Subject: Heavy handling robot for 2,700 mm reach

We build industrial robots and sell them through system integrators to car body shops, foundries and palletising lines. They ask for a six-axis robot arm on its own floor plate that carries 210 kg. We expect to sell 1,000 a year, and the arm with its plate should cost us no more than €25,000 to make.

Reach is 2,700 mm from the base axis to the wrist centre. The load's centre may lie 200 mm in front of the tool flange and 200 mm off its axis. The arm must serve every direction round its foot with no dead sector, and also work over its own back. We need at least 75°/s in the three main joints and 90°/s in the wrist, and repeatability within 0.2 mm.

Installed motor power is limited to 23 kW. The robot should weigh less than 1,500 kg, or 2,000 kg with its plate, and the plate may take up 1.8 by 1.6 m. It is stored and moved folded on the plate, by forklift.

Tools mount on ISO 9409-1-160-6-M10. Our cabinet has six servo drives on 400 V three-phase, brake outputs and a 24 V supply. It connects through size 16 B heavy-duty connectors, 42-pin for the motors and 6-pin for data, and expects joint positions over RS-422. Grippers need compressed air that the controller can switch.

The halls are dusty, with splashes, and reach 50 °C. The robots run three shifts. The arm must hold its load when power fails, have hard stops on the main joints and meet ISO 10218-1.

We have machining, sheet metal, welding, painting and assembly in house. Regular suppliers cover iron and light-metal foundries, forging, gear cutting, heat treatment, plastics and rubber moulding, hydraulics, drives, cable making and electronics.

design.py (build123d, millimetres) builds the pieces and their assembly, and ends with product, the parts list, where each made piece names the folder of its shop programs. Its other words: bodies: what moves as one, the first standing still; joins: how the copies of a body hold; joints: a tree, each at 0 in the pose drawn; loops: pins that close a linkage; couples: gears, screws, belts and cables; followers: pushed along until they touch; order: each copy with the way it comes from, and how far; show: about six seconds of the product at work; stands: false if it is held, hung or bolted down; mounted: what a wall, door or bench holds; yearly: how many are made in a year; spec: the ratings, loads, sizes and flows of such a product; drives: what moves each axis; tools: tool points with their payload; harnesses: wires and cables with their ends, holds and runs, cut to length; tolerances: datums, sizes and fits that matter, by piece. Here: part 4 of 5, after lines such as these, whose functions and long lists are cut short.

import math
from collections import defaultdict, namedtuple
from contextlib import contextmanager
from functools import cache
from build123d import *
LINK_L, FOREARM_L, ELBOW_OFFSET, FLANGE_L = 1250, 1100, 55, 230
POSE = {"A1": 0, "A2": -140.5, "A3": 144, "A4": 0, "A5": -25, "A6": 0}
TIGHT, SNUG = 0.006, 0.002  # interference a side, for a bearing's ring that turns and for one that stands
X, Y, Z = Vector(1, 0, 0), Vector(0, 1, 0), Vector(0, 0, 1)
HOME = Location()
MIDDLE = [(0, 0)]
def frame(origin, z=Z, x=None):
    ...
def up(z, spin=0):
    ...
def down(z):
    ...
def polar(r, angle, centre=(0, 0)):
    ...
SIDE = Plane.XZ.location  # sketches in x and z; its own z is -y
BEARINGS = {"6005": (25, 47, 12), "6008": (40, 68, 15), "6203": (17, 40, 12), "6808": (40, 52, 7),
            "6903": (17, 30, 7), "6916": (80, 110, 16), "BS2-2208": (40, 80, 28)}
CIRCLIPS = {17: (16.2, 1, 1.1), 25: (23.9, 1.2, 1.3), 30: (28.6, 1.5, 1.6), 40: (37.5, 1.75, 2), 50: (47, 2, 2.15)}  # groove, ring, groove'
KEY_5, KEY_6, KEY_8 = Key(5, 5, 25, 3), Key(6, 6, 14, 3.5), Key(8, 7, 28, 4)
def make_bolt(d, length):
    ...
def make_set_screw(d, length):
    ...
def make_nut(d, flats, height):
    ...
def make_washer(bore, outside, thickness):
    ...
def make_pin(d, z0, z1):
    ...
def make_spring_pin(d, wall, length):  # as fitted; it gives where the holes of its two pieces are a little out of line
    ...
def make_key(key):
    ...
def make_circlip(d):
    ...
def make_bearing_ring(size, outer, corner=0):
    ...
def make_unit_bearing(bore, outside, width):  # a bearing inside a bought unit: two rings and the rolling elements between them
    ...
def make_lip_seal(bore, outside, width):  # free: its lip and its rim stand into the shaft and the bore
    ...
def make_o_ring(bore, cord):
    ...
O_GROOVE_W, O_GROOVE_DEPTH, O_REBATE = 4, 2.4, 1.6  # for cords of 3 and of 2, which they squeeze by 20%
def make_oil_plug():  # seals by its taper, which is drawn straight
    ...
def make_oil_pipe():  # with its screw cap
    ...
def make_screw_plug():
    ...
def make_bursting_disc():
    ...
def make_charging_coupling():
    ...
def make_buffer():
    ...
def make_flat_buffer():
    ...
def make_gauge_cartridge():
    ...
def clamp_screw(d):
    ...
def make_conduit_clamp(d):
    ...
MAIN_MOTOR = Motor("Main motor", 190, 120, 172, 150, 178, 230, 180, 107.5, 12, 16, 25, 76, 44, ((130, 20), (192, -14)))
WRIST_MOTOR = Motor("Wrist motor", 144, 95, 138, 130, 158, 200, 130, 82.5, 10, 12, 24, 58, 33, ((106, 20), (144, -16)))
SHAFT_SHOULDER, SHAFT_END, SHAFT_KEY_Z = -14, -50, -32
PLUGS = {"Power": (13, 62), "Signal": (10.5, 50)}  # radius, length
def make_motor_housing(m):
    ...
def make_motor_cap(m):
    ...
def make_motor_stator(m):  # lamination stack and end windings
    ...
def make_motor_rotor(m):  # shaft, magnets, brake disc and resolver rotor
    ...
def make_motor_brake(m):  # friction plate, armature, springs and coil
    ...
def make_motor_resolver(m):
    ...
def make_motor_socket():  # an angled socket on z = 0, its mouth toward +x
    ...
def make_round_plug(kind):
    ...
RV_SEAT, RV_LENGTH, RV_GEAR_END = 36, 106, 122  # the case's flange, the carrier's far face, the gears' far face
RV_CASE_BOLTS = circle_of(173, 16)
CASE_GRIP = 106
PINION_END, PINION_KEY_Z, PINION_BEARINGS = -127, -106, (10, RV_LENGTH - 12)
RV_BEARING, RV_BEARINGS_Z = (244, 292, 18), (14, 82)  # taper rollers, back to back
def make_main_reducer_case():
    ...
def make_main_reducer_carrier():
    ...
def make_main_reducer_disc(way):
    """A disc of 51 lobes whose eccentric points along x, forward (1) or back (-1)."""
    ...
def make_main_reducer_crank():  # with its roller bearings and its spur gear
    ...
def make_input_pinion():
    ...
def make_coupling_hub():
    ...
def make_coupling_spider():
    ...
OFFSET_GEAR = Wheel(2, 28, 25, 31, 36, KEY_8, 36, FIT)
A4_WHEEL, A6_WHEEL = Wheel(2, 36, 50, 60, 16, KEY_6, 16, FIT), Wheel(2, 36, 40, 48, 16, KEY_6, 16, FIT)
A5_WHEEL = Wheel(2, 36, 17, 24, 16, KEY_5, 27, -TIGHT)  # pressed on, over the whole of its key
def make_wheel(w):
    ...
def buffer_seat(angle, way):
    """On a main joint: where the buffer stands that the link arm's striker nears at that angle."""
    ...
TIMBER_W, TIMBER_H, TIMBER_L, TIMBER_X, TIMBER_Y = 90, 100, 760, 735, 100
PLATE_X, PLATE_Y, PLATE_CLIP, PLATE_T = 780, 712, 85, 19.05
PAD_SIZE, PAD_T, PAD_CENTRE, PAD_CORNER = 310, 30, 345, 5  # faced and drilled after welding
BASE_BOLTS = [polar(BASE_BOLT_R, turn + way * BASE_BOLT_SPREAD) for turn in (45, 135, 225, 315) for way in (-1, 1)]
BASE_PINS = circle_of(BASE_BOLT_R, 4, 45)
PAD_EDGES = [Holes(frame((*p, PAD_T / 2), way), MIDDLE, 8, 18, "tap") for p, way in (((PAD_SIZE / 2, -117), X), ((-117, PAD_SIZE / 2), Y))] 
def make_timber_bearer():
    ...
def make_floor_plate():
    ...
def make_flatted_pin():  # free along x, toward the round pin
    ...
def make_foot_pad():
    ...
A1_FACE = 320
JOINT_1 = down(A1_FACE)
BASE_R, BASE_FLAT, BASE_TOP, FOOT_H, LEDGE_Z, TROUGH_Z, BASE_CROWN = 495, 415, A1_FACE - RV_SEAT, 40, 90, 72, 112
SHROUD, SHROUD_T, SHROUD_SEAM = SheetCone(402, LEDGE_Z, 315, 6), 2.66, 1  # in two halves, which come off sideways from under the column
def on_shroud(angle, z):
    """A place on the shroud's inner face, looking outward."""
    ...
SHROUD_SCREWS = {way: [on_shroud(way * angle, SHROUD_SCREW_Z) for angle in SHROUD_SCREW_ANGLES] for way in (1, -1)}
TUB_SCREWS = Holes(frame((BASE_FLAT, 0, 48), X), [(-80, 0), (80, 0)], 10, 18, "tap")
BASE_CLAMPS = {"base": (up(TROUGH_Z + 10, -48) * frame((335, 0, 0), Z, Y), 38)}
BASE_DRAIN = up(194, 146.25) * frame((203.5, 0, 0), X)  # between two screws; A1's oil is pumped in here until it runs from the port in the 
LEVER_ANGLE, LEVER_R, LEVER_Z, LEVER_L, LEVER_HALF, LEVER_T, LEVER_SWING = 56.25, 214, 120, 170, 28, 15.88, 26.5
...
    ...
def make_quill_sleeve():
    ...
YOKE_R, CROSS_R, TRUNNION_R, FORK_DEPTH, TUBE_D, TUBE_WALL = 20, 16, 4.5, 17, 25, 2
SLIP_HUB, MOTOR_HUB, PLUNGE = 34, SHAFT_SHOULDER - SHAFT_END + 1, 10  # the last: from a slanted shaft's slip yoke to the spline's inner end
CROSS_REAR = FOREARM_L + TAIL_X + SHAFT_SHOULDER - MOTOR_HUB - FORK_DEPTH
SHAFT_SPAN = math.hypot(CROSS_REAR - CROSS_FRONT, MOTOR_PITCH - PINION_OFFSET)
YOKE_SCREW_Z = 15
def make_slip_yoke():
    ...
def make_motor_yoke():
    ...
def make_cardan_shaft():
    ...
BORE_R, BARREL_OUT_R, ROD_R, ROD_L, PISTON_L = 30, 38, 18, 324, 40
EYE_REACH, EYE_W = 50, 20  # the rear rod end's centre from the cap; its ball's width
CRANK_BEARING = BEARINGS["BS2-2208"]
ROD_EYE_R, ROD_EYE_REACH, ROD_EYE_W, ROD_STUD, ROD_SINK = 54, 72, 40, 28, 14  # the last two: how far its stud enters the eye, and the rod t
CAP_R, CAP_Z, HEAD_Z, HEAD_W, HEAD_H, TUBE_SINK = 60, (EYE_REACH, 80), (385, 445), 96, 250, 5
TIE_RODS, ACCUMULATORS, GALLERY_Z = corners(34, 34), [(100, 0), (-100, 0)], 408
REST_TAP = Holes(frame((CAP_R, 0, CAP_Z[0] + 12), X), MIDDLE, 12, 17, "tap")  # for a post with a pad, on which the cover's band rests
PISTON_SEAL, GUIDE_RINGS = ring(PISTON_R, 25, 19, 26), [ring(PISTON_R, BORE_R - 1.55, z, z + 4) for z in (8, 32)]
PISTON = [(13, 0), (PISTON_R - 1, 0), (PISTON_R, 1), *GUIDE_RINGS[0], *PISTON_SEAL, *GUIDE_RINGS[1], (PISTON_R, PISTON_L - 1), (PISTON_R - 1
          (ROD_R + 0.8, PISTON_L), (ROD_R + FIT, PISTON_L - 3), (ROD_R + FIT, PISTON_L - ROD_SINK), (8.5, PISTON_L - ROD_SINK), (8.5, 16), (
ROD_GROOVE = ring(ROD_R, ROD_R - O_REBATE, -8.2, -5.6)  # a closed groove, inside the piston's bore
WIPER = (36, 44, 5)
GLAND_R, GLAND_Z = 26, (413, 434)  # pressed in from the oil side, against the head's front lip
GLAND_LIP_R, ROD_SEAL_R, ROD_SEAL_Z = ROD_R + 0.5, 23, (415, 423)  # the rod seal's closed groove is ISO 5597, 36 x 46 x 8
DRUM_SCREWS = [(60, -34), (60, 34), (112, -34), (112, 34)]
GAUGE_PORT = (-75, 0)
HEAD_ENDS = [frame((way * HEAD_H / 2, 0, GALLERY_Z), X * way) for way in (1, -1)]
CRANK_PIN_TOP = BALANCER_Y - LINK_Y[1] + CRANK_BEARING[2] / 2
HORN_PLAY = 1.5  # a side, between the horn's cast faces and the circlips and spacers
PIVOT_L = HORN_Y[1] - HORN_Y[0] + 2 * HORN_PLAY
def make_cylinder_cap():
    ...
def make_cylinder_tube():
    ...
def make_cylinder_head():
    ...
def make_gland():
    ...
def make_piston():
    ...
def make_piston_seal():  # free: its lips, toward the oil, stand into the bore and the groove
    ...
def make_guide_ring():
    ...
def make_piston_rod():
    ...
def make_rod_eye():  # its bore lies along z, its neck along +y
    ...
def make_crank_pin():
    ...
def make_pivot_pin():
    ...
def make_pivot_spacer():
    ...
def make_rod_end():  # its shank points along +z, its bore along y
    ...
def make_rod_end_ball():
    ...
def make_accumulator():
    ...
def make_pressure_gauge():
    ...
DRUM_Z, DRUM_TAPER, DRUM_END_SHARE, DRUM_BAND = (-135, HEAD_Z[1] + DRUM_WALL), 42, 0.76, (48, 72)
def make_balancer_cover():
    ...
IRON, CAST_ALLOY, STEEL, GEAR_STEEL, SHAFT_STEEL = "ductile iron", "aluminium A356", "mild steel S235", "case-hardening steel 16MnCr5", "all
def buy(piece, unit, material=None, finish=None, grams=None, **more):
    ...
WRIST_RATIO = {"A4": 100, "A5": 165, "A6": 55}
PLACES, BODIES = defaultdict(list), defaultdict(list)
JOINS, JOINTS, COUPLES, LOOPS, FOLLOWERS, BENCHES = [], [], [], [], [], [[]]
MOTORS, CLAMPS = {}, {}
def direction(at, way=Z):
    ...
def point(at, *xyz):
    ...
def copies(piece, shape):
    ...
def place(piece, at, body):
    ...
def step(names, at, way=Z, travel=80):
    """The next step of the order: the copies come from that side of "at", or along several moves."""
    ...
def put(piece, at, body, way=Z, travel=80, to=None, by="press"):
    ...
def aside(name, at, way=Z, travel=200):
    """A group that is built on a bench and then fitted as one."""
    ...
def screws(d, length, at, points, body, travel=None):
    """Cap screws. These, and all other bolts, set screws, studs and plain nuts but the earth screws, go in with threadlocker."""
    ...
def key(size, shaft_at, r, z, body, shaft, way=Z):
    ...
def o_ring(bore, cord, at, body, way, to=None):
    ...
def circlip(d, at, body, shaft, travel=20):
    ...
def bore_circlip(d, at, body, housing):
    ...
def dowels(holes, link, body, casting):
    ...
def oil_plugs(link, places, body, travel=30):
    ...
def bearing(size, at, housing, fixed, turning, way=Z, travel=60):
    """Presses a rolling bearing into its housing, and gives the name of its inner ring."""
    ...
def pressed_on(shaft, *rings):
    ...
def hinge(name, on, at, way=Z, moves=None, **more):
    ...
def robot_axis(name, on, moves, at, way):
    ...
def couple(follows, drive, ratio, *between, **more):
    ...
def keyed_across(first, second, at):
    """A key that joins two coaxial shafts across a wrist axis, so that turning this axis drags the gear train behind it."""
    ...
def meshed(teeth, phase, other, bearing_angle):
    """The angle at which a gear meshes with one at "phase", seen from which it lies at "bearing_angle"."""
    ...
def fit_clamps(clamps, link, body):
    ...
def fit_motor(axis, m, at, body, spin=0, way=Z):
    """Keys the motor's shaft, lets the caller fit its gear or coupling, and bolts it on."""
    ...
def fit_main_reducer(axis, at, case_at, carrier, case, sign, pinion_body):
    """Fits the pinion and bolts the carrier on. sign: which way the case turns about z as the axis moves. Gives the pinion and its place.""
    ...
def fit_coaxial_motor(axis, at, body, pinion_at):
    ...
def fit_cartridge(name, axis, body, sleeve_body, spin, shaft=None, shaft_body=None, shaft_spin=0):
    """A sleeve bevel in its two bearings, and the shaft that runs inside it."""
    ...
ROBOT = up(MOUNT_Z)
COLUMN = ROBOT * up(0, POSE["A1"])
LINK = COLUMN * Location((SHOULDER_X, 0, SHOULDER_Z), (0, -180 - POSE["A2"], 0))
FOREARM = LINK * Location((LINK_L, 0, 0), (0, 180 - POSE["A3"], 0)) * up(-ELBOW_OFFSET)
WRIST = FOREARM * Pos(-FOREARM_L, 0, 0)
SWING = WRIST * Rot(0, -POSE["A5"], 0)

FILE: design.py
BEHIND = WRIST * ALONG_X
EYE, REAR_EYE = Vector(point(LINK, CRANK[0], BALANCER_Y, CRANK[1])), Vector(point(COLUMN, PIVOT[0], BALANCER_Y, PIVOT[1]))
BALANCER, BALANCER_L = frame(REAR_EYE, EYE - REAR_EYE, Y.cross(EYE - REAR_EYE)), (EYE - REAR_EYE).length
robot_axis("A1", "base", "column", ROBOT * up(A1_FACE - 50), Z)
robot_axis("A2", "column", "link arm", COLUMN * JOINT_2 * up(50), -Z)
robot_axis("A3", "link arm", "forearm", FOREARM * JOINT_3 * up(50), -Z)
robot_axis("A4", "forearm", "wrist", BEHIND * up(A4_FLANGE[0]), Z)
robot_axis("A5", "wrist", "swing", WRIST, -Y)
robot_axis("A6", "swing", "flange", SWING * A6_AXIS * up(A6_SEAT + 30), Z)


def fit_shroud(piece, way):
    with aside(piece.lower(), ROBOT, Y * way, 520):
        half = put(piece, ROBOT, "base")
        for angle, z in SHROUD_STUDS:
            screws(4, 10, (at := ROBOT * on_shroud(way * angle, z)) * up(SHROUD_T), MIDDLE, "base")
            put(buy("Lock nut M4", "ISO10511 M4"), at * down(-0.1), "base", Z, 20)
    for at in SHROUD_SCREWS[way]:
        screws(6, 12, ROBOT * at * up(SHROUD_T), MIDDLE, "base")
    return half


def build_turret():
    step(timbers := [place("Timber bearer", Pos(x, TIMBER_Y, 0), "base") for x in (TIMBER_X, -TIMBER_X)], HOME)
    with aside("floor plate", HOME):
        plate = put("Floor plate", up(TIMBER_H), "base")
        pads = [put("Foot pad", up(TIMBER_H + PLATE_T, turn) * Pos(PAD_CENTRE, PAD_CENTRE, 0), "base", to=plate, by="weld") for turn in range(0, 360, 90)]  # MAG fillets
    for at in PLACES["Foot pad"]:
        for edge in PAD_EDGES:
            put(buy("Bolt M8x16", "ISO4017 M8x16"), at * edge.at, "base", Z, 30)
    JOINS.extend([plate, timber, "rests"] for timber in timbers)
    for k, pin in ((0, "Locating pin"), (2, "Flatted pin")):
        put(pin, ROBOT * Pos(*BASE_PINS[k]) * up(-PAD_T, 45), "base", to=pads[k])
    with aside("turret", HOME):
        column = put("Column", COLUMN, "column")
        fit_clamps(COLUMN_CLAMPS, COLUMN, "column")
        put("Cable guide", COLUMN, "column", -Z)
        screws(6, 8, COLUMN * GUIDE_HOLES.at, GUIDE_HOLES.points, "column")
        pinion, pinion_at = fit_main_reducer("A1", COLUMN * JOINT_1, ROBOT * JOINT_1, "column", "base", 1, "A1 pinion")
        hinge("A1 pinion", "column", COLUMN * JOINT_1, -Z)
        with aside("base", HOME, -Z):
            put("Base", ROBOT, "base")
            fit_clamps(BASE_CLAMPS, ROBOT, "base")
            for at in LEVER_BUFFERS:
                put("Buffer", ROBOT * at, "base", [Z * 20, Vector(direction(at.inverse())) * 200])
            put("Stop sleeve", pivot := ROBOT * LEVER_SEAT, "base", way := [Z * 80, Vector(direction(LEVER_SEAT.inverse())) * 250])
            lever = put("Stop lever", pivot * up(SLEEVE_COLLAR + LEVER_FLOAT / 2), "stop lever", way)
            put("Washer M16", pivot * up(SLEEVE_TOP), "base", way)
            step([place(buy("Screw M16x60", "ISO4762 M16x60 12.9", finish="blackened steel"), pivot * up(SLEEVE_TOP + 3), "base")], pivot, way)
            hinge("stop lever", "base", pivot * up(SLEEVE_TOP / 2), range=[-LEVER_SWING, LEVER_SWING])
            FOLLOWERS.append({"joint": "stop lever", "between": [lever, column], "pushed": True})
            oil_plugs(ROBOT, [BASE_DRAIN], "base", 300)
        screws(12, 130, ROBOT * down(BASE_TOP - CASE_GRIP), RV_CASE_BOLTS, "base")
    for k, outward in enumerate(BASE_PINS):
        for piece, z in (("Washer M24", FOOT_H), (buy("Bolt M24x70", "ISO4017 M24x70"), FOOT_H + 4)):
            step([place(piece, ROBOT * Pos(*p, z), "base") for p in BASE_BOLTS[2 * k:2 * k + 2]], HOME, [Z * 80, Vector(outward)])
    pressed_on(pinion, bearing("6005", COLUMN * up(A1_GEAR_Z - 12), column, "column", "A1 pinion", Z, 100))
    key(KEY_8, pinion_at, 12.5, PINION_KEY_Z, "A1 pinion", pinion, [Z * 10, X * -700])
    gear = put("Offset gear", hub := pinion_at * down(PINION_END + OFFSET_GEAR.width), "A1 pinion")
    put("End washer", hub * up(OFFSET_GEAR.width), "A1 pinion")
    put("Bolt M8x16", hub * up(OFFSET_GEAR.width + 3), "A1 pinion")
    spin = meshed(OFFSET_GEAR.teeth, (COLUMN.inverse() * hub).orientation.Z, OFFSET_GEAR.teeth, -90)
    with fit_motor("A1", MAIN_MOTOR, COLUMN * A1_MOTOR_SEAT, "column", spin) as (shaft, turning):
        couple(turning, "A1 pinion", -1, put("Offset gear", shaft * down(SHAFT_SHOULDER), turning), gear)
        put("End washer", shaft * down(SHAFT_END), turning)
        put("Bolt M8x16", shaft * down(SHAFT_END - 3), turning)
    oil_plugs(COLUMN, [A1_LEVEL], "column", 400)


def build_arm():
    step([place("Oil pipe", COLUMN * OIL_PIPES.at * Pos(*p), "column") for p in OIL_PIPES.points], COLUMN, -Y, 200)
    hubs = [LINK * frame((x, JOINT_Y, 0), Y, X) for x in (0, LINK_L)]
    fit_coaxial_motor("A2", COLUMN * A2_MOTOR_SEAT, "column", fit_main_reducer("A2", COLUMN * JOINT_2, hubs[0], "column", "link arm", -1, "A2 rotor")[1])
    for stop in A2_STOPS:
        put("Buffer", COLUMN * JOINT_2 * buffer_seat(*stop), "column", Z, 20)
    with aside("link arm", LINK, Y):
        link = put("Link arm", LINK, "link arm")
        put("Crank pin", LINK * CRANK_SEAT, "link arm", to=link)
        step([place("Oil plug", LINK * LINK_PLUGS.at * Pos(*p), "link arm") for p in LINK_PLUGS.points], LINK, Y)
        fit_clamps(LINK_CLAMPS, LINK, "link arm")
    screws(12, 130, hubs[0] * up(RV_SEAT + CASE_GRIP), RV_CASE_BOLTS, "link arm")
    with aside("forearm", LINK, -Y):
        put("Forearm", FOREARM, "forearm")
        fit_clamps(ARM_CLAMPS, FOREARM, "forearm")
        fit_coaxial_motor("A3", FOREARM * A3_MOTOR_SEAT, "forearm", fit_main_reducer("A3", FOREARM * JOINT_3, hubs[1], "forearm", "link arm", 1, "A3 rotor")[1])
        for stop in A3_STOPS:
            put("Buffer", FOREARM * JOINT_3 * buffer_seat(*stop), "forearm", Z, 20)
    screws(12, 130, hubs[1] * up(RV_SEAT + CASE_GRIP), RV_CASE_BOLTS, "link arm")


def train_angles(centre, mitre):
    """From a wheel on the A5 axis back to the forearm: the angles of that wheel, its idler, the cross shaft and the input."""
    idler = meshed(A6_WHEEL.teeth, centre, IDLER_TEETH, 0)
    cross = meshed(IDLER_TEETH, idler, A6_WHEEL.teeth, 0)
    return centre, idler, cross, 180 / mitre.teeth - cross


ANGLES = {"A5": train_angles(0, SHAFT_MITRE), "A6": train_angles(180 - POSE["A5"] + 180 / SLEEVE_MITRE.teeth, SLEEVE_MITRE)}
STUB_ANGLES = {"A4": meshed(A4_WHEEL.teeth, ANGLES["A6"][3], WRIST_PINION_TEETH, 90), "A5": ANGLES["A5"][3], "A6": meshed(A6_WHEEL.teeth, ANGLES["A6"][3], WRIST_PINION_TEETH, -90)}
STUB_BODIES = {"A4": "A4 pinion", "A5": "A5 quill", "A6": "A6 pinion"}


def build_wrist_input():
    """The A4 reducer with the gear carrier behind it. Gives each spur pair."""
    stubs = {axis: BEHIND * Pos(*PINION_PLACES[axis]) * up(0, angle) for axis, angle in STUB_ANGLES.items()}
    tube_at, pairs = BEHIND * up(0, ANGLES["A6"][3]), {}
    with aside("wrist input", BEHIND, -Z):
        unit = [place(f"A4 reducer {part}", at, body) for part, at, body in (("case", BEHIND, "forearm"), ("output", BEHIND, "wrist"), ("input", tube_at, "A4 input"))]
        step([*unit, *[place("A4 reducer bearing", BEHIND * up(x), "forearm") for x in A4_BEARINGS_X]], BEHIND)
        hinge("A4 input", "forearm", BEHIND * up(A4_REAR))
        couple("A4 input", "A4", -WRIST_RATIO["A4"], unit[2], unit[1], unit=True)
        key(KEY_6, tube_at, 25, A4_WHEEL_X + 8, "A4 input", unit[2])
        wheels = {"A4": put("A4 wheel", tube_at * up(A4_WHEEL_X), "A4 input")}
        circlip(50, tube_at * up(A4_WHEEL_X + A4_WHEEL.width), "A4 input", unit[2])
        tube = put("A6 tube", tube_at, "A6 tube", -Z, 210)
        hinge("A6 tube", "forearm", BEHIND * up(CARRIER_FLOOR))
        circlip(40, tube_at * up(A6_WHEEL_X - CIRCLIPS[40][1]), "A6 tube", tube, 50)
        key(KEY_6, tube_at, 20, TUBE_KEY_Z, "A6 tube", tube)
        wheels["A6"] = put("A6 wheel", tube_at * up(A6_WHEEL_X), "A6 tube")
        circlip(40, tube_at * up(A6_WHEEL_X + A6_WHEEL.width), "A6 tube", tube)
        with aside("gear carrier", BEHIND):
            carrier = put("Gear carrier", BEHIND, "forearm")
            for axis, body in STUB_BODIES.items():
                at = stubs[axis]
                rings = [bearing("6203", at * up(z), carrier, "forearm", body, way, 90) for z, way in ((FRONT_BEARING[axis], -Z), (REAR_BEARING, Z))]
                pressed_on(shaft := put(body, at, body, -Z, 200), *rings)
                circlip(17, at * up(REAR_BEARING + 12), body, shaft, 70)
                put("Stub seal", at * down(CARRIER_END), "forearm", -Z, 70, carrier)
                hinge(body, "forearm", at * up(REAR_BEARING))
                if axis == "A5":
                    key(KEY_5, at, 8.5, QUILL_KEY_Z, body, shaft)
                else:
                    pairs[axis] = (shaft, wheels[axis])
            pressed_on(tube, bearing("6808", BEHIND * up(CARRIER_FLOOR), carrier, "forearm", "A6 tube", -Z, 160))
            oil_plugs(BEHIND, CARRIER_PORTS, "forearm")
        screws(6, 80, BEHIND * up(A4_REAR + CARRIER_GRIP), CARRIER_SCREWS, "forearm", 150)
        put("Quill sleeve", stubs["A5"], "A5 quill", -Z, 100, "A5 quill-1")
    screws(8, 30, BEHIND * down(A4_FLANGE[0]), NOSE_TAPS.points, "forearm")
    return pairs


def build_wrist():
    a5, a6, out, side = ANGLES["A5"], ANGLES["A6"], SWING * A6_AXIS, WRIST * CENTRE_AXIS
    with aside("wrist body", BEHIND, -Z):
        body = put("Wrist body", WRIST, "wrist")
        for at in WRIST_BUFFERS:
            put("Flat buffer", WRIST * at, "wrist")
        pin = put("Idler pin", idler_at := side * Pos(IDLER_X, 0, 0), "wrist", to=body)
        inputs = fit_cartridge("input", WRIST * INPUT_AXIS, "wrist", "A6 bevel", a6[3], "Shaft bevel", "A5 bevel", a5[3])
        crosses = fit_cartridge("cross", WRIST * CROSS_AXIS, "wrist", "A6 cross", a6[2], "Shaft bevel", "A5 cross", a5[2])
        oil_plugs(WRIST, WRIST_PORTS, "wrist")
    step([place("Washer M12", BEHIND * down(A4_FACE - A4_GRIP) * Pos(*p), "wrist") for p in A4_OUTPUT_BOLTS], BEHIND, -Z, 220)
    screws(12, 50, BEHIND * down(A4_FACE - A4_GRIP - 3), A4_OUTPUT_BOLTS, "wrist", 220)
    a5_unit = [place(f"A5 reducer {part}", at * A5_AXIS, body) for part, at, body in (("case", WRIST, "wrist"), ("output", SWING, "swing"), ("input", WRIST, "A5 centre"))]
    step([*a5_unit, place("A5 reducer bearing", WRIST * A5_AXIS * up(9), "wrist")], WRIST, [Y * 60, X * -240])
    with aside("swing housing", SWING, [Y * (A5_PILOT + 0.5), Z * -260]):
        swing = put("Swing housing", SWING, "swing")
        put("Swing seal", side * down(SWING_SEAL_Y + SWING_SEAL[2]), "swing", -Z, 50, swing)
        bearing("6916", side * up(SUPPORT_Y), swing, "swing", "wrist")  # its inner ring floats on the centre cartridge
        bore_circlip(SUPPORT[1], side * up(SUPPORT_Y + SUPPORT[2]), "swing", swing)
        oil_plugs(SWING, SWING_PORTS, "swing")
        last, _ = fit_cartridge("output", out, "swing", "A6 input", 0)
        unit = [place(f"A6 reducer {part}", out, body) for part, body in (("case", "swing"), ("output", "flange"), ("input", "A6 input"))]
        step([*unit, place("A6 reducer bearing", out * up(176), "swing")], out)
        screws(8, 40, out * up(A6_SEAT + A6_GRIP), A6_CASE_BOLTS, "swing")
        put("Tool flange", out, "flange")
        screws(10, 25, out * up(A6_FACE + FLANGE_GRIP), A6_OUTPUT_BOLTS, "flange")
    hinge("A6 input", "swing", out * up(75))
    couple("A6 input", "A6", -WRIST_RATIO["A6"], unit[2], unit[1], unit=True)
    screws(12, 90, SWING * A5_AXIS * up(A5_GRIP), A5_OUTPUT_BOLTS, "swing")
    for p in A5_DOWELS:  # driven in through the reducer's output
        put("Dowel 12", SWING * A5_AXIS * Pos(*p, -SWING_HOLES["dowels"].depth), "swing", Z, 130, swing)
    put("A5 cover", cover := WRIST * A5_AXIS * up(A5_LENGTH), "wrist")
    screws(8, 30, cover * up(A5_COVER_T - A5_COVER_SINK), A5_CASE_BOLTS, "wrist")
    centres = fit_cartridge("centre", side, "wrist", "A6 mitre", a6[0], "Centre shaft", "A5 centre", a5[0])
    hinge("A6 mitre", "swing", side * up(75))  # its bearings sit in the wrist body; its angle is counted from the swing housing, on the same axis
    couple("A6 mitre", "A6 input", -1, centres[0], last)
    keyed_across("A6 mitre", "A6 centre", side * up(SLEEVE_KEY_Z, a6[0]))
    couple("A5 centre", "A5", WRIST_RATIO["A5"], a5_unit[2], a5_unit[1], unit=True)
    for k, (axis, w, feed) in enumerate((("A6", A6_WHEEL, "A6 tube"), ("A5", A5_WHEEL, "A5 quill"))):
        angles, wheels = ANGLES[axis], []
        for name, at, spin, shaft in (("centre", side, angles[0], centres[k]), ("cross", WRIST * CROSS_AXIS, angles[2], crosses[k])):
            wheels.append(put(f"{axis} wheel", hub := at * up(SLEEVE_Z[2 + k], spin), f"{axis} {name}", to=shaft if w.fit < 0 else None))
            circlip(w.bore, hub * up(w.length), "A6 mitre" if (axis, name) == ("A6", "centre") else f"{axis} {name}", shaft)
            hinge(f"{axis} {name}", "wrist", hub)
        with aside(f"{axis} idler", side, Z, 80):
            idler = put("Idler", idler_at * up(IDLER_Y[k], angles[1]), f"{axis} idler")
            pressed_on(pin, bearing("6203", idler_at * up(IDLER_Y[k] + 2), idler, f"{axis} idler", "wrist"))
            bore_circlip(BEARINGS["6203"][1], idler_at * up(IDLER_Y[k] + IDLER_W), f"{axis} idler", idler)
        circlip(17, idler_at * up(IDLER_Y[1] + IDLER_W), "wrist", pin) if k else put("Idler spacer", idler_at, "wrist")
        hinge(f"{axis} idler", "wrist", idler_at * up(IDLER_Y[k] + 8))
        hinge(f"{axis} bevel", "wrist", WRIST * INPUT_AXIS * up(75))
        couple(f"{axis} idler", f"{axis} centre", -w.teeth / IDLER_TEETH, idler, wheels[0])
        couple(f"{axis} cross", f"{axis} idler", -IDLER_TEETH / w.teeth, wheels[1], idler)
        couple(f"{axis} bevel", f"{axis} cross", -1, inputs[k], crosses[k])
        keyed_across(f"{axis} bevel", feed, WRIST * INPUT_AXIS * up(SLEEVE_Z[2 + k] + 8, angles[3]))
    dowels(WRIST_HOLES["dowels"], WRIST, "wrist", body)
    put("Gear gasket", side * up(CHEEK_Y), "wrist")
    put("Gear cover", lid := side * up(CHEEK_Y + GASKET_T), "wrist")
    screws(6, 20, lid * up(GEAR_COVER_T), CHEEK_SCREWS, "wrist")
    step([place("Oil plug", lid * Pos(*p, GEAR_COVER_T), "wrist") for p in GEAR_COVER_PLUGS.points], lid)

def build_wrist_drives(pairs):
    for axis, drive in (("A4", "A4 input"), ("A6", "A6 tube")):
        couple(f"{axis} pinion", drive, -A4_WHEEL.teeth / WRIST_PINION_TEETH, *pairs[axis])
    for axis in ("A4", "A6", "A5"):  # each shaft comes with its motor, and is led onto its spline through the hand hole
        motor_at, body = WRIST_MOTOR_SEATS[axis], f"{axis} shaft"
        rise = motor_at.position.Z - PINION_PLACES[axis][1]
        span = Vector(0, rise, math.sqrt(SHAFT_SPAN ** 2 - rise ** 2))
        front = Vector(0, motor_at.position.Z, CROSS_REAR) - span
        at = BEHIND * frame(front, span, X) * up(0, STUB_ANGLES[axis])
        hinge(body, "forearm", at)
        with fit_motor(axis, WRIST_MOTOR, FOREARM * motor_at, "forearm", STUB_ANGLES[axis] + 180, [Z * 30, Vector(0, rise / 8, 5), Vector(0, -rise, span.Z) * 1.25]) as (shaft, turning):
            slip = place("Slip yoke", BEHIND * Pos(front) * up(-FORK_DEPTH - SLIP_HUB, STUB_ANGLES[axis]), STUB_BODIES[axis])
            step([slip, tube := place("Cardan shaft", at, body), yoke := place("Motor yoke", hub := shaft * down(SHAFT_SHOULDER), turning)], hub)
            put("Set screw", hub * frame((-WRIST_MOTOR.shaft / 2 - 8, 0, YOKE_SCREW_Z), -X), turning, Z, 16)
        couple(body, STUB_BODIES[axis], 1, tube, slip)
        couple(turning, body, 1, yoke, tube)


def build_balancer():
    """Lowering the link arm draws the rod out and drives oil from the rod side through the head into the accumulators.

    With 140 bar of nitrogen and oil to 150 bar at 20 C, its 0.41 l give 27 to 36 kN at 150 to 200 bar (51 kN and 285 bar when hot and quick): 6800 N m with the link arm level."""
    at, fixed, moving = BALANCER, "balancer cylinder", "balancer rod"
    rod_at, eye_at = at * up(BALANCER_L - ROD_EYE_REACH - ROD_L), at * frame((0, 0, BALANCER_L), Y)
    with aside("counterbalance", at, Y, 300):
        head = put("Cylinder head", at, fixed)
        o_ring(48, 2, at * up(GLAND_Z[1] - O_REBATE / 2), fixed, -Z)
        with aside("gland", at, -Z, 80):
            put("Rod seal", at * down(ROD_SEAL_Z[1]), fixed, to=put("Gland", at, fixed, to=head), by="snap")
        o_ring(66, 2, at * up(HEAD_Z[0] + TUBE_SINK + O_REBATE / 2), fixed, -Z)
        put("Cylinder tube", at, fixed, -Z)
        with aside("piston", at, -Z, 520):
            o_ring(33, 2, rod_at * up((ROD_GROOVE[0][1] + ROD_GROOVE[2][1]) / 2), moving, -Z, put("Piston rod", rod_at, moving))
            piston = put("Piston", piston_at := rod_at * up(-PISTON_L), moving, -Z)
            screws(16, 40, piston_at * down(PISTON[-1][1]), MIDDLE, moving)
            put("Piston seal", piston_at, moving, -Z, 40, piston, "snap")
            for groove in GUIDE_RINGS:
                put("Guide ring", piston_at * up(groove[0][1]), moving, -X, 70, piston, "snap")
        put("Rod wiper", at * up(HEAD_Z[1] - WIPER[2]), fixed, Z, 400, head)
        put("Cylinder cap", at, fixed, -Z)
        step([place("Tie rod", at * Pos(*p, HEAD_Z[0] + 21), fixed) for p in TIE_RODS], at, -Z, 380)
        step([place("Nut M10", at * down(CAP_Z[0]) * Pos(*p), fixed) for p in TIE_RODS], at, -Z)
        step([place("Accumulator", at * down(HEAD_Z[0]) * Pos(*p), fixed) for p in ACCUMULATORS], at, -Z, 30)
        put("Pressure gauge", at * Pos(*GAUGE_PORT, HEAD_Z[1]), fixed)
        for piece, end in zip(("Bursting disc", "Charging coupling"), HEAD_ENDS):  # the coupling is reached through the slot under the cover
            put(piece, at * end, fixed)
        step([place("Rod end", at, fixed), place("Rod end ball", at * SIDE, "column")], at, -Z)  # the ball stays with its pin, and also lets the eye tilt
        put("Rod stud", rod_at * up(ROD_L), moving)
        with aside("rod eye", at, Z, 60):
            eye = put("Rod eye", eye_at, moving)
            bearing("BS2-2208", eye_at * up(-CRANK_BEARING[2] / 2), eye, moving, "link arm")
            bore_circlip(CRANK_BEARING[1], eye_at * up(CRANK_BEARING[2] / 2), moving, eye)
    BENCHES[-1][-1]["turn"] = {"at": list(EYE), "axis": list(Y), "angle": -9}  # hung on the crank pin, then swung down into the horn
    step([place("Pivot spacer", at * frame((0, way * (EYE_W / 2 + 0.25), 0), Y * way), "column") for way in (1, -1)], at, X)
    pin = put("Pivot pin", horn := COLUMN * HORN_FACE * up(HORN_PLAY), "column", Z, 140)
    for end in (horn, horn * down(-PIVOT_L)):
        circlip(25, end, "column", pin)
    circlip(40, LINK * CRANK_SEAT * up(CRANK_PIN_TOP), "link arm", "Crank pin-1")
    put("Conduit post", rest := at * REST_TAP.at, fixed)
    put("Flat buffer", rest * up(POST_L), fixed)
    put("Balancer cover", at, fixed, [X * 128, Z * -300, X * 20, Z * -400])
    step([place(buy("Washer M6", "wide washer DIN 9021 6.4 x 18 x 1.6", STEEL, "zinc steel", 3), at * Pos(*p, DRUM_Z[1]), fixed) for p in DRUM_SCREWS], at, Z, 20)
    screws(6, 16, at * up(DRUM_Z[1] + 1.6), DRUM_SCREWS, fixed)
    hinge("balancer tilt", "column", at, Y, fixed)
    JOINTS.append({"name": "balancer stroke", "type": "slide", "on": fixed, "moves": moving, "at": point(at, 0, 0, GLAND_Z[0]), "axis": direction(at),
                   "range": [end + ROD_L + ROD_EYE_REACH - BALANCER_L for end in (CAP_Z[1] + 4 + PISTON_L, HEAD_Z[0] + TUBE_SINK + O_REBATE)]})
    LOOPS.append({"between": [moving, "link arm"], "at": list(EYE), "axis": list(Y)})


def build_fittings():
    for link, body, places in ((COLUMN, "column", COLUMN_GAUGES), (FOREARM, "forearm", [ARM_GAUGE]), (WRIST, "wrist", WRIST_GAUGES), (SWING * A6_AXIS, "swing", [A6_GAUGE])):
        for at in places:
            put("Gauge cartridge", link * at, body, Z, 40)
    screws(10, 12, COLUMN * DISC_BOSS, MIDDLE, "column")
    for at in ARM_PORTS:
        put("Screw plug", FOREARM * at, "forearm", Z, 30)
    with aside("hand hole cover", hole := FOREARM * HAND_HOLE, Z, 40):
        JOINS.append([o_ring(83, 3, hole * up(HAND_SEAL_Z), "forearm", -Z, put("Hand hole cover", hole, "forearm")), "Forearm-1", "press"])
    put("Nose cover", FOREARM * SMALL_COVER, "forearm")
    screws(6, 20, FOREARM * SMALL_COVER * up(11), MIDDLE, "forearm")
    put("Conduit post", FOREARM * POST_SEAT, "forearm")
    fit_clamps({"post": (POST_SEAT * up(POST_L, POST_CLAMP_TURN) * Pos(0, -clamp_screw(20)[0][1], 0), 20)}, FOREARM, "forearm")
    put("Valve bracket", FOREARM * VALVE_SEAT, "forearm")
    screws(6, 12, FOREARM * VALVE_SEAT * up(BRACKET_T), BRACKET_SCREWS, "forearm")
    step([place(piece, VALVE, "forearm") for piece in ("Valve body", "Valve coil")], VALVE)
    screws(4, 40, VALVE * up(VALVE_T), VALVE_SCREWS, "forearm")
    step([place(buy("Lock nut M4", "ISO10511 M4"), VALVE * Pos(*p) * down(-BRACKET_T), "forearm") for p in VALVE_SCREWS], VALVE, -Z, 20)


def build_boxes():
    put("Grommet", ROBOT * on_shroud(0, CABLE_Z), "base", Z, 20, fit_shroud("Far shroud", 1), "snap")
    put("Connector housing", ROBOT, "base", X)
    screws(10, 25, ROBOT * TUB_SCREWS.at * up(TUB_WALL), TUB_SCREWS.points, "base", 150)
    step([place("Screw plug", ROBOT * DRIVER_PORTS.at * Pos(*p), "base") for p in DRIVER_PORTS.points], ROBOT, X, 30)
    put("Entry seal", ROBOT * TUB_PORT, "base", [Z * 30, Y * 150], to="Connector housing-1")
    for piece, port in (("Air union", AIR_PORT), ("Valve socket", VALVE_PORT)):
        put(piece, ROBOT * TUB_PANEL * Pos(*port), "base")
    put(buy("Lock washer M8", "serrated contact washer 8.4 x 16 x 1.6", "spring steel", "zinc steel", 2), EARTH, "base", [Z * 25, Y * -160, Z * -300])
    earth = put(buy("Screw M8x12", "ISO4762 M8x12"), EARTH * up(1.6), "base", [Z * 25, Y * -160, Z * -300])
    for at in BOX_SEATS:
        put("Seat gasket", ROBOT * at * up(-SEAL_T), "base")
        with aside(f"junction box {len(PLACES['Junction box']) + 1}", ROBOT * at):
            put("Junction box", ROBOT * at, "base")
            put("Panel socket", ROBOT * at * BOX_SOCKET, "base")
            screws(4, 10, ROBOT * at * BOX_SOCKET * up(4), BOX_SOCKET_SCREWS, "base")
        screws(6, 16, ROBOT * at * up(BOX_WALL), BOX_FEET, "base")
    for motor in MOTORS.values():  # pushed on, then locked by a coupling nut
        motor["plugs"] = [put(f"{kind} plug", at, motor["body"], [Z * 9, *[Vector(direction(at.inverse() * motor["at"], way)) for way in (X * 28, Z * 500)]], to=socket)
                          for kind, (socket, at) in zip(PLUGS, motor["sockets"])]
    return earth


def close_covers():
    fit_shroud("Near shroud", -1)
    put("Housing gasket", ROBOT * up(TUB_Z[1]), "base", [Z * 5, X * 250])
    put("Housing lid", ROBOT * up(TUB_Z[1] + SEAL_T), "base", [Z * 5, X * 250])
    screws(5, 12, ROBOT * up(TUB_Z[1] + SEAL_T + LID_T), TUB_LID_SCREWS, "base")
    put("Rear cover", COLUMN * REAR_FACE, "column")
    for holes in REAR_SCREWS:
        screws(6, 12, COLUMN * holes.at * up(COVER_T), holes.points, "column")
    put("Outlet plate", COLUMN * NEAR_FACE, "column")
    screws(6, 12, COLUMN * NEAR_FACE * up(COVER_T), OUTLET_SCREWS.points, "column")
    lids = [ROBOT * at * up(BOX_D + SEAL_T) for at in BOX_SEATS]
    for lid in lids:
        put("Lid gasket", lid * up(-SEAL_T), "base")
    put("Box lid", lids[0], "base")
    with aside("resolver unit", lids[1]):
        put("Board lid", lids[1], "base")
        step([place(buy("Spacer", "spacer sleeve 3.2 x 6 x 8, aluminium", "aluminium 6061-T6", "aluminium"), lids[1] * Pos(*p, -STANDOFF_L), "base") for p in BOARD_HOLES], lids[1], -Z)
        put("Resolver board", board := lids[1] * down(-STANDOFF_L), "base")
        screws(3, 16, lids[1] * up(LID_T), BOARD_HOLES, "base")
        step([place(buy("Nut M3", "ISO4032 M3"), board * Pos(*p, BOARD_T), "base") for p in BOARD_HOLES], board)
    for lid in lids:
        screws(5, 12, lid * up(LID_T), BOX_LID_SCREWS, "base")
    put("Cabinet plug", ROBOT * BOX_SEATS[0] * BOX_SOCKET, "base", Z, 30, "Panel socket-1")  # pushed on, then locked by the socket's lever
    put("Lock washer M8", BOND, "base")
    return put("Screw M8x12", BOND * up(1.6), "base")


VALVE = FOREARM * VALVE_SEAT * VALVE_FACE
EARTH = ROBOT * TUB_PANEL * Pos(*EARTH_STUD) * down(-TUB_WALL)
BOND = ROBOT * TUB_PANEL * Pos(*EARTH_BOND)
POST_CLAMP_TURN = 22
build_turret()
build_arm()
wrist_input = build_wrist_input()
build_wrist()
build_wrist_drives(wrist_input)
build_balancer()
build_fittings()
EARTH_SCREW = build_boxes()
BOND_SCREW = close_covers()

# ---------------------------------------------------------------- wiring
# The cabinet holds the drives, the contactors and the two-channel stop circuit, which cuts the drives and the brakes' supply.
# It also holds the fuses; each drive limits its motor's lasting current to that below, which gives the rated torque.
# The motor cables' screens are clamped all round in the plugs and in the earthed socket; those of the resolver cables go by pin 9 to the board's frame pads.
# Rail                 source                 load                      cable
# 3 x 400 V, 17 A      drives 1 to 3          motors A1 to A3           near socket to each power plug, 4 x 4 + 2 x 1 screened
# 3 x 400 V, 7.5 A     drives 4 to 6          motors A4 to A6           near socket to each power plug, 6 x 1 screened
# 24 V, 1 A each       brake outputs          six holding brakes        two cores of each motor cable
# 24 V, 0.3 A          control supply         resolver board, J7        far socket, with the RS-422 link
# 2 V rms at 8 kHz     resolver board         resolvers, heat sensors   J1 to J6 to each signal plug, 4 twisted pairs of 0.14, screened
# 24 V, 0.1 A          gripper output         valve on the forearm      M12 socket to the coil, 3 x 0.34
LINK_NETS = ["+24V_IN", "GND", "TX+", "TX-", "RX+", "RX-"]
CORE_COLOURS = ["white", "brown", "green", "yellow", "grey", "pink", "blue", "red", "screen"]
MOTOR_CORES = {"U": "brown", "V": "black", "PE": "green-yellow", "W": "grey", "BRAKE+": "red 1 mm2", "BRAKE-": "blue 1 mm2"}


def resolver_nets(axis):
    return ["EXC", "GND", f"{axis}_SIN+", f"{axis}_SIN-", f"{axis}_COS+", f"{axis}_COS-", f"{axis}_TEMP", "GND", "SCREEN"]


def led(at, *points):
    return [point(at, *p) for p in points]


def mouth(at, xyz, way=Z):
    return {"at": point(at, *xyz), "out": direction(at, way)}


def breakout(at, xyz, way):
    return {"at": point(at, *xyz), "along": direction(at, way)}


def covered(cover, *via):
    return {"via": via, "cover": cover}


def panel_end(k, pins):
    return {"on": f"Junction box-{k + 1}", "drawn": f"Panel socket-{k + 1}", "by": f"heavy-duty {pins}", "amps": 25, "fitted_in_place": True, **mouth(ROBOT * BOX_SEATS[k] * BOX_SOCKET, (0, 0, -BOX_WALL), -Z)}


def valve_port(k):
    return {"on": "Valve body-1", "by": "fitting", **mouth(VALVE, (-36, VALVE_PORTS[k], VALVE_T / 2), -X)}


ENDS = {"motors": panel_end(0, 42), "earth": {"on": EARTH_SCREW, "by": "ring M8", **mouth(EARTH, (0, 0, 1.6), -X), "row": direction(EARTH)},
        "air": {"on": "Air union-1", "by": "fitting", **mouth(ROBOT * TUB_PANEL, (*AIR_PORT, -22), -Z)},
        "valve air": {"on": "Valve body-1", "by": "fitting", **mouth(VALVE, (38, VALVE_INLET, VALVE_T / 2), X)},
        "output": {"on": "Valve socket-1", "by": "solder", **mouth(ROBOT * TUB_PANEL, (*VALVE_PORT, -22), -Z)},
        "coil": {"on": "Valve coil-1", "by": "screw", **mouth(VALVE, (-17, 148, VALVE_T / 2), -X)}}
CABLES = [{"kind": "PU hose 6x4", "d": 6, "from": "air", "to": "valve air"},
          {"kind": "3x0.34 robot cable", "d": 4.7, "from": "output", "to": "coil", "cores": [["VALVE+", "1", "1", "brown", 0.1], ["VALVE-", "2", "2", "blue", 0.1]]}]
for k, axis in enumerate(POSE):
    for kind, family, plug, (socket, at) in zip(PLUGS, ("M23 6", "M17 9"), MOTORS[axis]["plugs"], MOTORS[axis]["sockets"]):
        ENDS[f"{axis} {kind.lower()}"] = {"on": socket, "drawn": plug, "by": family, "keyed": "labelled, and cut to reach only its own motor", "fitted_in_place": True, **mouth(at, (0, 0, PLUGS[kind][1]))}
    ENDS[f"J{k + 1}"] = {"board": "Resolver board-1", "ref": f"J{k + 1}", "keyed": "numbered sleeves"}
    size, d, amps = ("4x4+2x1", 12.5, 17) if axis < "A4" else ("6x1", 8.8, 7.5)
    CABLES.append({"kind": f"{size} screened robot cable", "d": d, "from": "motors", "to": f"{axis} power",
                   "cores": [[f"{axis}_{core}", str(6 * k + pin), str(pin), colour, {1: amps, 2: 0}.get(len(core), 1)] for pin, (core, colour) in enumerate(MOTOR_CORES.items(), 1)]})
    CABLES.append({"kind": "4x2x0.14 screened robot cable", "d": 5, "from": f"J{k + 1}", "to": f"{axis} signal",
                   "cores": [[net, str(pin), str(pin), colour, 0.05] for pin, (net, colour) in enumerate(zip(resolver_nets(axis), CORE_COLOURS), 1)]})

NEAR_BOX, FAR_BOX = [ROBOT * at for at in BOX_SEATS]
HOLDS = {**{name: hold for name, hold in CLAMPS.items() if not name.startswith("nose")},
         "port": breakout(ROBOT, (BASE_FLAT, 0, CABLE_Z), X), "board": breakout(FAR_BOX, (0, 0, 0), Z), "valve": breakout(FOREARM, (-22, -2, 308), Vector(3, 0, 2).normalized()),
         "rear": breakout(FOREARM, (120, -139, -50), Vector(1, 0, 3).normalized())}
ARM_CONDUIT, VALVE_CONDUIT, A2_CONDUIT = "conduit 32", "conduit 17", "conduit 14"
RUNS = [
    covered("ties", "motors", 360, *led(NEAR_BOX, (18, 0, 52), (0, 0, -4)), *led(ROBOT, (468, -120, CABLE_Z), (472, -40, CABLE_Z)), "port"),
    ["earth", 185, *led(ROBOT, (505, 40, 108)), "port"], ["air", 120, "port"], ["output", 120, "port"],
    *[[f"J{k}", 110, "board"] for k in range(1, 7)],
    covered("ties", "board", 240, *led(ROBOT, (465, 130, CABLE_Z), (468, 40, CABLE_Z)), "port"),
    covered("sleeve", "port", 348, *led(ROBOT, (355, -16, CABLE_Z), (315, -90, 134), (278, -185, 114)), "base"),
    # A1: a loop that rolls round the trough
    covered("sleeve", "base", 1820, *led(ROBOT, *[(*polar(r, angle), z) for r, angle, z in ((335, -80, 98), (342, -112, 92), (348, -144, 92), (355, -168, 100), (360, -184, 185),
                                                                                       (345, -170, 280), (305, -144, 290), (295, -112, 288), (296, -82, 288))]), "under"),
    covered("sleeve", "under", 260, *led(COLUMN, (270, -145, 330)), "hollow"),
    ["hollow", 285, *led(COLUMN, (250, 28, 400), (170, 34, 440)), "A1 power"],
    ["hollow", 400, *led(COLUMN, (270, 15, 420), (240, -40, 480), (160, -130, 520)), "A1 signal"],
    *[covered(A2_CONDUIT, "hollow", 760, *led(COLUMN, (315, 24, z), (360, -40, z), (OUTLET[0] + 6, NEAR_Y, z), (320, -292, z), (160, -352, z)), name) for name, z in (("near", 378), ("near 2", 400))],
    covered(A2_CONDUIT, "near", 295, "front"), covered(A2_CONDUIT, "near 2", 295, "front 2"),
    ["front", 645, *led(COLUMN, (-400, -190, 420), (-433, -130, 540), (-410, -135, 622), (-300, -170, 618)), "A2 power"],
    ["front 2", 590, *led(COLUMN, (-385, -215, 450), (-418, -146, 540), (-400, -165, 610), (-290, -228, 606)), "A2 signal"],
    covered(ARM_CONDUIT, "hollow", 390, *led(COLUMN, (FAR_PORT[0], FAR_Y, FAR_PORT[1]), (190, 175, 376)), "side"),
    covered(ARM_CONDUIT, "side", 284, "far"),
    # A2: across the axis, behind the link arm's hub
    covered(ARM_CONDUIT, "far", 1270, *led(COLUMN, (-400, 318, 540), (-400, 325, 800)), "lower"),
    covered(ARM_CONDUIT, "lower", 510, "upper"),
    # A3: a bow behind the elbow, which reaches the forearm in the one sector that the link arm never sweeps
    covered(ARM_CONDUIT, "upper", 1200, *led(FOREARM, (-125, 345, -25), (-55, 440, 75), (-135, 485, 175), (-258, 385, 185), (-290, 220, 160)), "crest"),
    covered(ARM_CONDUIT, "crest", 218, *led(FOREARM, (-262, -42, 154)), "holder"),
    covered(ARM_CONDUIT, "holder", 412, *led(FOREARM, (-60, -124, 168), (44, -132, 166), (110, -138, 132)), "tail"),
    covered(ARM_CONDUIT, "tail", 92, "rear"),
    covered(VALVE_CONDUIT, "holder", 482, *led(FOREARM, (-95, -80, 200), (-53, -40, 244), (-7, 20, 260), (45, 70, 246), (110, 99, 208)), "loop"),
    covered(VALVE_CONDUIT, "loop", 360, *led(FOREARM, (240, 105, 205), (226, 101, 258), (185, 90, 298), (138, 62, 331)), "post"),
    covered(VALVE_CONDUIT, "post", 125, "valve"),
    ["valve", 185, *led(FOREARM, (-65, 0, 262)), "valve air"],
    ["valve", 500, *led(FOREARM, (-70, -18, 255), (-160, -32, 212), (-290, -32, 214), (-326, -15, 253), (-290, 0, 295)), "coil"],
    ["rear", 490, *led(FOREARM, (92, -128, -115), (70, -150, -185), (68, -220, -170), (92, -212, -85)), "A3 power"],
    ["rear", 245, *led(FOREARM, (104, -155, -110), (108, -215, -125)), "A3 signal"],
    ["rear", 380, *led(FOREARM, (135, -145, -112), (178, -150, -60), (185, -170, 20), (178, -125, 80)), "A4 power"],
    ["rear", 460, *led(FOREARM, (135, -160, -112), (185, -168, -55), (200, -178, 20), (190, -125, 120)), "A4 signal"],
    ["rear", 430, *led(FOREARM, (105, -165, -125), (125, -230, -130), (140, -245, -60), (150, -190, -10)), "A5 power"],
    ["rear", 300, *led(FOREARM, (140, -132, -112), (178, -125, -60), (190, -115, 0)), "A5 signal"],
    ["rear", 205, *led(FOREARM, (112, -125, -120)), "A6 power"],
    ["rear", 215, *led(FOREARM, (130, -125, -110)), "A6 signal"],
]
FLOOR_CORES = [[net, pin, pin, colour, amps] for cable in CABLES if cable["from"] == "motors" for net, pin, _, colour, amps in cable["cores"]] + [["PE", "37", "37", "green-yellow", 0]]


def onward(name, first, at, end, way, route, **contents):
    """A lead that goes on, outside the robot, to the cabinet or the air main."""
    return {"name": name, "ends": {"robot": first, "away": {"by": "open", **mouth(at, end, way)}}, "runs": [["robot", route[0], *led(at, *route[1:]), "away"]], **contents}


def gripper_hose(k, clamp, before, after, end, way):
    return {"name": f"Gripper air {k + 1}", "ends": {"valve": valve_port(k), "gripper": {"by": "open", "body": "forearm", **mouth(FOREARM, end, way)}}, "holds": {"nose": CLAMPS[clamp]},
            "runs": [["valve", before[0], *led(FOREARM, *before[1:]), "nose"], ["nose", after[0], *led(FOREARM, *after[1:]), "gripper"]],
            "cables": [{"kind": "PU hose 6x4 orange", "d": 6, "colour": "orange", "from": "valve", "to": "gripper"}]}


HARNESSES = [
    {"name": "Main", "after": "Signal plug-6", "ends": ENDS, "holds": HOLDS, "runs": RUNS, "cables": CABLES, "wires": [["PE", "motors.37", "earth.1", "6 mm2 green-yellow"]]},
    {"name": "Link", "after": "Signal plug-6", "ends": {"data": panel_end(1, 6), "J7": {"board": "Resolver board-1", "ref": "J7"}},
     "runs": [["data", 170, *led(FAR_BOX, (42, -30, 55), (5, -54, 36)), "J7"]],
     "cables": [{"kind": "6x0.25 screened cable", "d": 5.4, "from": "data", "to": "J7", "cores": [[net, str(pin), str(pin), colour, 0.3] for pin, (net, colour) in enumerate(zip(LINK_NETS, CORE_COLOURS), 1)]}]},
    gripper_hose(0, "nose", [525, (-370, -70, 140), (-528, -112, 85)], [680, (-745, -175, 20), (-750, -275, -80), (-850, -325, -106), (-990, -330, -85), (-1090, -330, -22)], (-1100, -330, 48), -Z),
    gripper_hose(1, "nose 2", [495, (-480, -55, 185)], [625, (-780, -150, 140), (-865, -205, 173), (-979, -215, 159), (-1063, -215, 100), (-1111, -215, 13)], (-1178, -215, -43), Vector(2, 0, 1).normalized()),
    onward("Floor cable", {"on": "Panel socket-1", "drawn": "Cabinet plug-1", "by": "heavy-duty 42", "amps": 25, **mouth(NEAR_BOX * BOX_SOCKET * HOOD_ENTRY, (0, 0, 42))},
           HOME, (1280, -205, 14), -X, [690, (712, -135, 166), (790, -140, 135), (910, -175, 95), (1056, -200, 22)], cables=[{"kind": "37x4 screened cable", "d": 27, "from": "robot", "to": "away", "cores": FLOOR_CORES}]),
    onward("Air supply", {"on": "Air union-1", "by": "fitting", **mouth(ROBOT * TUB_PANEL, (*AIR_PORT, UNION_L))},
           HOME, (1050, 240, 5), -X, [735, (647, 35, 305), (665, 70, 230), (690, 120, 145), (770, 170, 130), (900, 215, 50)], cables=[{"kind": "PU hose 10x7", "d": 10, "from": "robot", "to": "away"}]),
    onward("Earth lead", {"on": BOND_SCREW, "by": "ring M8", **mouth(BOND, (0, 0, 1.6), -Y), "row": direction(BOND)},
           HOME, (1050, 20, 3), -X, [600, (600, 65, 135), (790, 48, 124), (920, 36, 30)], wires=[["PE", "robot.1", "away.1", "6 mm2 green-yellow"]]),
]

if __name__ == "__main__":
    assembly = Compound(children=[
        *copies("Timber bearer", make_timber_bearer()),  # Timber bearer
        *copies("Floor plate", make_floor_plate()),  # Floor plate
        *copies("Foot pad", make_foot_pad()),  # Foot pad
        *copies("Base", make_base()),  # Base
        *copies("Column", make_column()),  # Column
        *copies("Link arm", make_link_arm()),  # Link arm
        *copies("Forearm", make_forearm()),  # Forearm
        *copies("Wrist body", make_wrist_body()),  # Wrist body
        *copies("Swing housing", make_swing_housing()),  # Swing housing
        *copies("Connector housing", make_connector_housing()),  # Connector housing
        *copies("Junction box", make_junction_box()),  # Junction box
        *copies("Near shroud", make_near_shroud()),  # Near shroud
        *copies("Far shroud", make_far_shroud()),  # Far shroud
        *copies("Cable guide", make_cable_guide()),  # Cable guide
        *copies("Rear cover", make_rear_cover()),  # Rear cover
        *copies("Outlet plate", make_outlet_plate()),  # Outlet plate
        *copies("Housing lid", make_housing_lid()),  # Housing lid
        *copies("Box lid", make_box_lid()),  # Box lid
        *copies("Board lid", make_board_lid()),  # Board lid
        *copies("Valve bracket", make_valve_bracket()),  # Valve bracket
        *copies("Conduit post", make_conduit_post()),  # Conduit post
        *copies("Stop lever", make_stop_lever()),  # Stop lever
        *copies("Hand hole cover", make_hand_hole_cover()),  # Hand hole cover
        *copies("Nose cover", make_nose_cover()),  # Nose cover
        *copies("A5 cover", make_a5_cover()),  # A5 cover
        *copies("Gear cover", make_gear_cover()),  # Gear cover
        *copies("Gear carrier", make_gear_carrier()),  # Gear carrier
        *copies("Gear gasket", make_gear_gasket()),  # Gear gasket
        *copies("Housing gasket", make_gasket(HOUSING_GASKET)),  # Housing gasket
        *copies("Lid gasket", make_gasket(LID_GASKET)),  # Lid gasket
        *copies("Seat gasket", make_gasket(SEAT_GASKET)),  # Seat gasket
        *copies("Tool flange", make_tool_flange()),  # Tool flange
        *copies("Bevel cartridge", make_bevel_cartridge()),  # Bevel cartridge
        *copies("Cartridge shim", make_cartridge_shim()),  # Cartridge shim
        *copies("Quill sleeve", make_quill_sleeve()),  # Quill sleeve
        *copies("Idler spacer", make_idler_spacer()),  # Idler spacer
        *copies("Pivot spacer", make_pivot_spacer()),  # Pivot spacer
        *copies("Input pinion", make_input_pinion()),  # Input pinion
        *copies("Offset gear", make_wheel(OFFSET_GEAR)),  # Offset gear
        *copies("A4 wheel", make_wheel(A4_WHEEL)),  # A4 wheel
        *copies("A5 wheel", make_wheel(A5_WHEEL)),  # A5 wheel
        *copies("A6 wheel", make_wheel(A6_WHEEL)),  # A6 wheel
        *copies("A4 pinion", make_wrist_pinion(A4_WHEEL_X)),  # A4 pinion
        *copies("A6 pinion", make_wrist_pinion(A6_WHEEL_X)),  # A6 pinion
        *copies("Idler", make_idler()),  # Idler
        *copies("Sleeve bevel", make_sleeve_bevel()),  # Sleeve bevel
        *copies("Shaft bevel", make_shaft_bevel()),  # Shaft bevel
        *copies("Centre shaft", make_centre_shaft()),  # Centre shaft
        *copies("A5 quill", make_a5_quill()),  # A5 quill
        *copies("A6 tube", make_a6_tube()),  # A6 tube
        *copies("Idler pin", make_idler_pin()),  # Idler pin
        *copies("Crank pin", make_crank_pin()),  # Crank pin
        *copies("Pivot pin", make_pivot_pin()),  # Pivot pin
        *copies("Stop sleeve", make_stop_sleeve()),  # Stop sleeve
        *copies("Cylinder cap", make_cylinder_cap()),  # Cylinder cap
        *copies("Cylinder tube", make_cylinder_tube()),  # Cylinder tube
        *copies("Cylinder head", make_cylinder_head()),  # Cylinder head
        *copies("Piston", make_piston()),  # Piston
        *copies("Piston rod", make_piston_rod()),  # Piston rod
        *copies("Rod eye", make_rod_eye()),  # Rod eye
        *copies("Gland", make_gland()),  # Gland

        *copies("Balancer cover", make_balancer_cover()),  # Balancer cover
        *copies("Resolver board", make_resolver_board()),  # Resolver board
        *copies("Main motor housing", make_motor_housing(MAIN_MOTOR)),  # Main motor housing
        *copies("Main motor cap", make_motor_cap(MAIN_MOTOR)),  # Main motor cap
        *copies("Main motor stator", make_motor_stator(MAIN_MOTOR)),  # Main motor stator
        *copies("Main motor rotor", make_motor_rotor(MAIN_MOTOR)),  # Main motor rotor
        *copies("Main motor brake", make_motor_brake(MAIN_MOTOR)),  # Main motor brake
        *copies("Main motor resolver", make_motor_resolver(MAIN_MOTOR)),  # Main motor resolver
        *copies("Main motor bearing", make_unit_bearing(30, 62, 16)),  # Main motor bearing
        *copies("Main motor socket", make_motor_socket()),  # Main motor socket
        *copies("Wrist motor housing", make_motor_housing(WRIST_MOTOR)),  # Wrist motor housing
        *copies("Wrist motor cap", make_motor_cap(WRIST_MOTOR)),  # Wrist motor cap
        *copies("Wrist motor stator", make_motor_stator(WRIST_MOTOR)),  # Wrist motor stator
        *copies("Wrist motor rotor", make_motor_rotor(WRIST_MOTOR)),  # Wrist motor rotor
        *copies("Wrist motor brake", make_motor_brake(WRIST_MOTOR)),  # Wrist motor brake
        *copies("Wrist motor resolver", make_motor_resolver(WRIST_MOTOR)),  # Wrist motor resolver
        *copies("Wrist motor bearing", make_unit_bearing(30, 62, 16)),  # Wrist motor bearing
        *copies("Wrist motor socket", make_motor_socket()),  # Wrist motor socket
        *copies("Main reducer case", make_main_reducer_case()),  # Main reducer case
        *copies("Main reducer carrier", make_main_reducer_carrier()),  # Main reducer carrier
        *copies("Main reducer disc A", make_main_reducer_disc(1)),  # Main reducer disc A
        *copies("Main reducer disc B", make_main_reducer_disc(-1)),  # Main reducer disc B
        *copies("Main reducer crank", make_main_reducer_crank()),  # Main reducer crank
        *copies("Main reducer bearing", make_unit_bearing(*RV_BEARING)),  # Main reducer bearing
        *copies("Main reducer input race", make_bearing_ring("6005", outer=False)),  # Main reducer input race
        *copies("Main reducer input bearing", make_bearing_ring("6005", outer=True)),  # Main reducer input bearing
        *copies("Main reducer seal", make_lip_seal(260, 292, 8)),  # Main reducer seal
        *copies("A4 reducer case", make_a4_reducer_case()),  # A4 reducer case
        *copies("A4 reducer output", make_a4_reducer_output()),  # A4 reducer output
        *copies("A4 reducer input", make_a4_reducer_input()),  # A4 reducer input
        *copies("A4 reducer bearing", make_unit_bearing(*A4_BEARING)),  # A4 reducer bearing
        *copies("A5 reducer case", make_a5_reducer_case()),  # A5 reducer case
        *copies("A5 reducer output", make_a5_reducer_output()),  # A5 reducer output
        *copies("A5 reducer input", make_a5_reducer_input()),  # A5 reducer input
        *copies("A5 reducer bearing", make_unit_bearing(130, 160, 15)),  # A5 reducer bearing
        *copies("A6 reducer case", make_a6_reducer_case()),  # A6 reducer case
        *copies("A6 reducer output", make_a6_reducer_output()),  # A6 reducer output
        *copies("A6 reducer input", make_a6_reducer_input()),  # A6 reducer input
        *copies("A6 reducer bearing", make_unit_bearing(100, 132, 16)),  # A6 reducer bearing
        *copies("Slip yoke", make_slip_yoke()),  # Slip yoke
        *copies("Cardan shaft", make_cardan_shaft()),  # Cardan shaft
        *copies("Motor yoke", make_motor_yoke()),  # Motor yoke
        *copies("Coupling hub", make_coupling_hub()),  # Coupling hub
        *copies("Coupling spider", make_coupling_spider()),  # Coupling spider
        *copies("Pinion seal", make_lip_seal(25, 47, 7)),  # Pinion seal
        *copies("Stub seal", make_lip_seal(*STUB_SEAL)),  # Stub seal
        *copies("Swing seal", make_lip_seal(*SWING_SEAL)),  # Swing seal
        *copies("Rod seal", make_lip_seal(36, 46, 7)),  # Rod seal
        *copies("Rod wiper", make_lip_seal(*WIPER)),  # Rod wiper
        *copies("Piston seal", make_piston_seal()),  # Piston seal
        *copies("Guide ring", make_guide_ring()),  # Guide ring
        *copies("Entry seal", make_entry_seal()),  # Entry seal
        *copies("Grommet", make_grommet()),  # Grommet
        *copies("Oil plug", make_oil_plug()),  # Oil plug
        *copies("Oil pipe", make_oil_pipe()),  # Oil pipe
        *copies("Screw plug", make_screw_plug()),  # Screw plug
        *copies("Charging coupling", make_charging_coupling()),  # Charging coupling
        *copies("Bursting disc", make_bursting_disc()),  # Bursting disc
        *copies("Pressure gauge", make_pressure_gauge()),  # Pressure gauge
        *copies("Accumulator", make_accumulator()),  # Accumulator
        *copies("Rod end", make_rod_end()),  # Rod end
        *copies("Rod stud", make_pin(24, -ROD_STUD, ROD_STUD)),  # Rod stud
        *copies("Rod end ball", make_rod_end_ball()),  # Rod end ball
        *copies("Buffer", make_buffer()),  # Buffer
        *copies("Flat buffer", make_flat_buffer()),  # Flat buffer
        *copies("Gauge cartridge", make_gauge_cartridge()),  # Gauge cartridge
        *copies("Power plug", make_round_plug("Power")),  # Power plug
        *copies("Signal plug", make_round_plug("Signal")),  # Signal plug
        *copies("Panel socket", make_panel_socket()),  # Panel socket
        *copies("Cabinet plug", make_cabinet_plug()),  # Cabinet plug
        *copies("Air union", make_air_union()),  # Air union
        *copies("Valve socket", make_bulkhead(16)),  # Valve socket
        *copies("Valve body", make_valve_body()),  # Valve body
        *copies("Valve coil", make_valve_coil()),  # Valve coil
        *copies("Locating pin", make_pin(20, 0, 60)),  # Locating pin
        *copies("Flatted pin", make_flatted_pin()),  # Flatted pin
        *copies("Dowel 12", make_spring_pin(12 + 2 * TIGHT, 2.5, 40)),  # Dowel 12
        *copies("Dowel 6", make_pin(6, 0, 20)),  # Dowel 6
        *copies("Bevel shim", make_washer(17, 24, BEVEL_SHIM)),  # Bevel shim
        *copies("Washer M12", make_washer(13, 24, 3)),  # Washer M12
        *copies("Washer M16", make_washer(17, 50, 3)),  # Washer M16
        *copies("Washer M24", make_washer(25, 44, 4)),  # Washer M24
        *copies("End washer", make_washer(8.4, 30, 3)),  # End washer
        *copies("Tie rod", make_pin(10, -365, 0)),  # Tie rod
        *copies("Nut M10", make_nut(10, 16, 8.4)),  # Nut M10
        *copies("Set screw", make_set_screw(6, 8)),  # Set screw
        *copies("Conduit clamp 38", make_conduit_clamp(38)),  # Conduit clamp 38
        *copies("Conduit clamp 18", make_conduit_clamp(18)),  # Conduit clamp 18
        *copies("Bearing 6005 outer", make_bearing_ring("6005", outer=True)),  # Bearing 6005 outer
        *copies("Bearing 6005 inner", make_bearing_ring("6005", outer=False)),  # Bearing 6005 inner
        *copies("Circlip 25", make_circlip(25)),  # Circlip 25
        *copies("O-ring 315x3", make_o_ring(315, 3)),  # O-ring 315x3
        *copies("O-ring 60x3", make_o_ring(60, 3)),  # O-ring 60x3
        *copies("O-ring 242x3", make_o_ring(242, 3)),  # O-ring 242x3
        *copies("Bolt M24x70", make_bolt(24, 70)),  # Bolt M24x70
        *copies("Key 8", make_key(KEY_8)),  # Key 8
        *copies("Bolt M8x16", make_bolt(8, 16)),  # Bolt M8x16
        *copies("Key 6", make_key(KEY_6)),  # Key 6
        *copies("Circlip 50", make_circlip(50)),  # Circlip 50
        *copies("Circlip 40", make_circlip(40)),  # Circlip 40
        *copies("Key 5", make_key(KEY_5)),  # Key 5
        *copies("Bearing 6808 outer", make_bearing_ring("6808", outer=True)),  # Bearing 6808 outer
        *copies("Bearing 6808 inner", make_bearing_ring("6808", outer=False)),  # Bearing 6808 inner
        *copies("Bearing 6008 outer", make_bearing_ring("6008", outer=True)),  # Bearing 6008 outer
        *copies("Bearing 6008 inner", make_bearing_ring("6008", outer=False)),  # Bearing 6008 inner
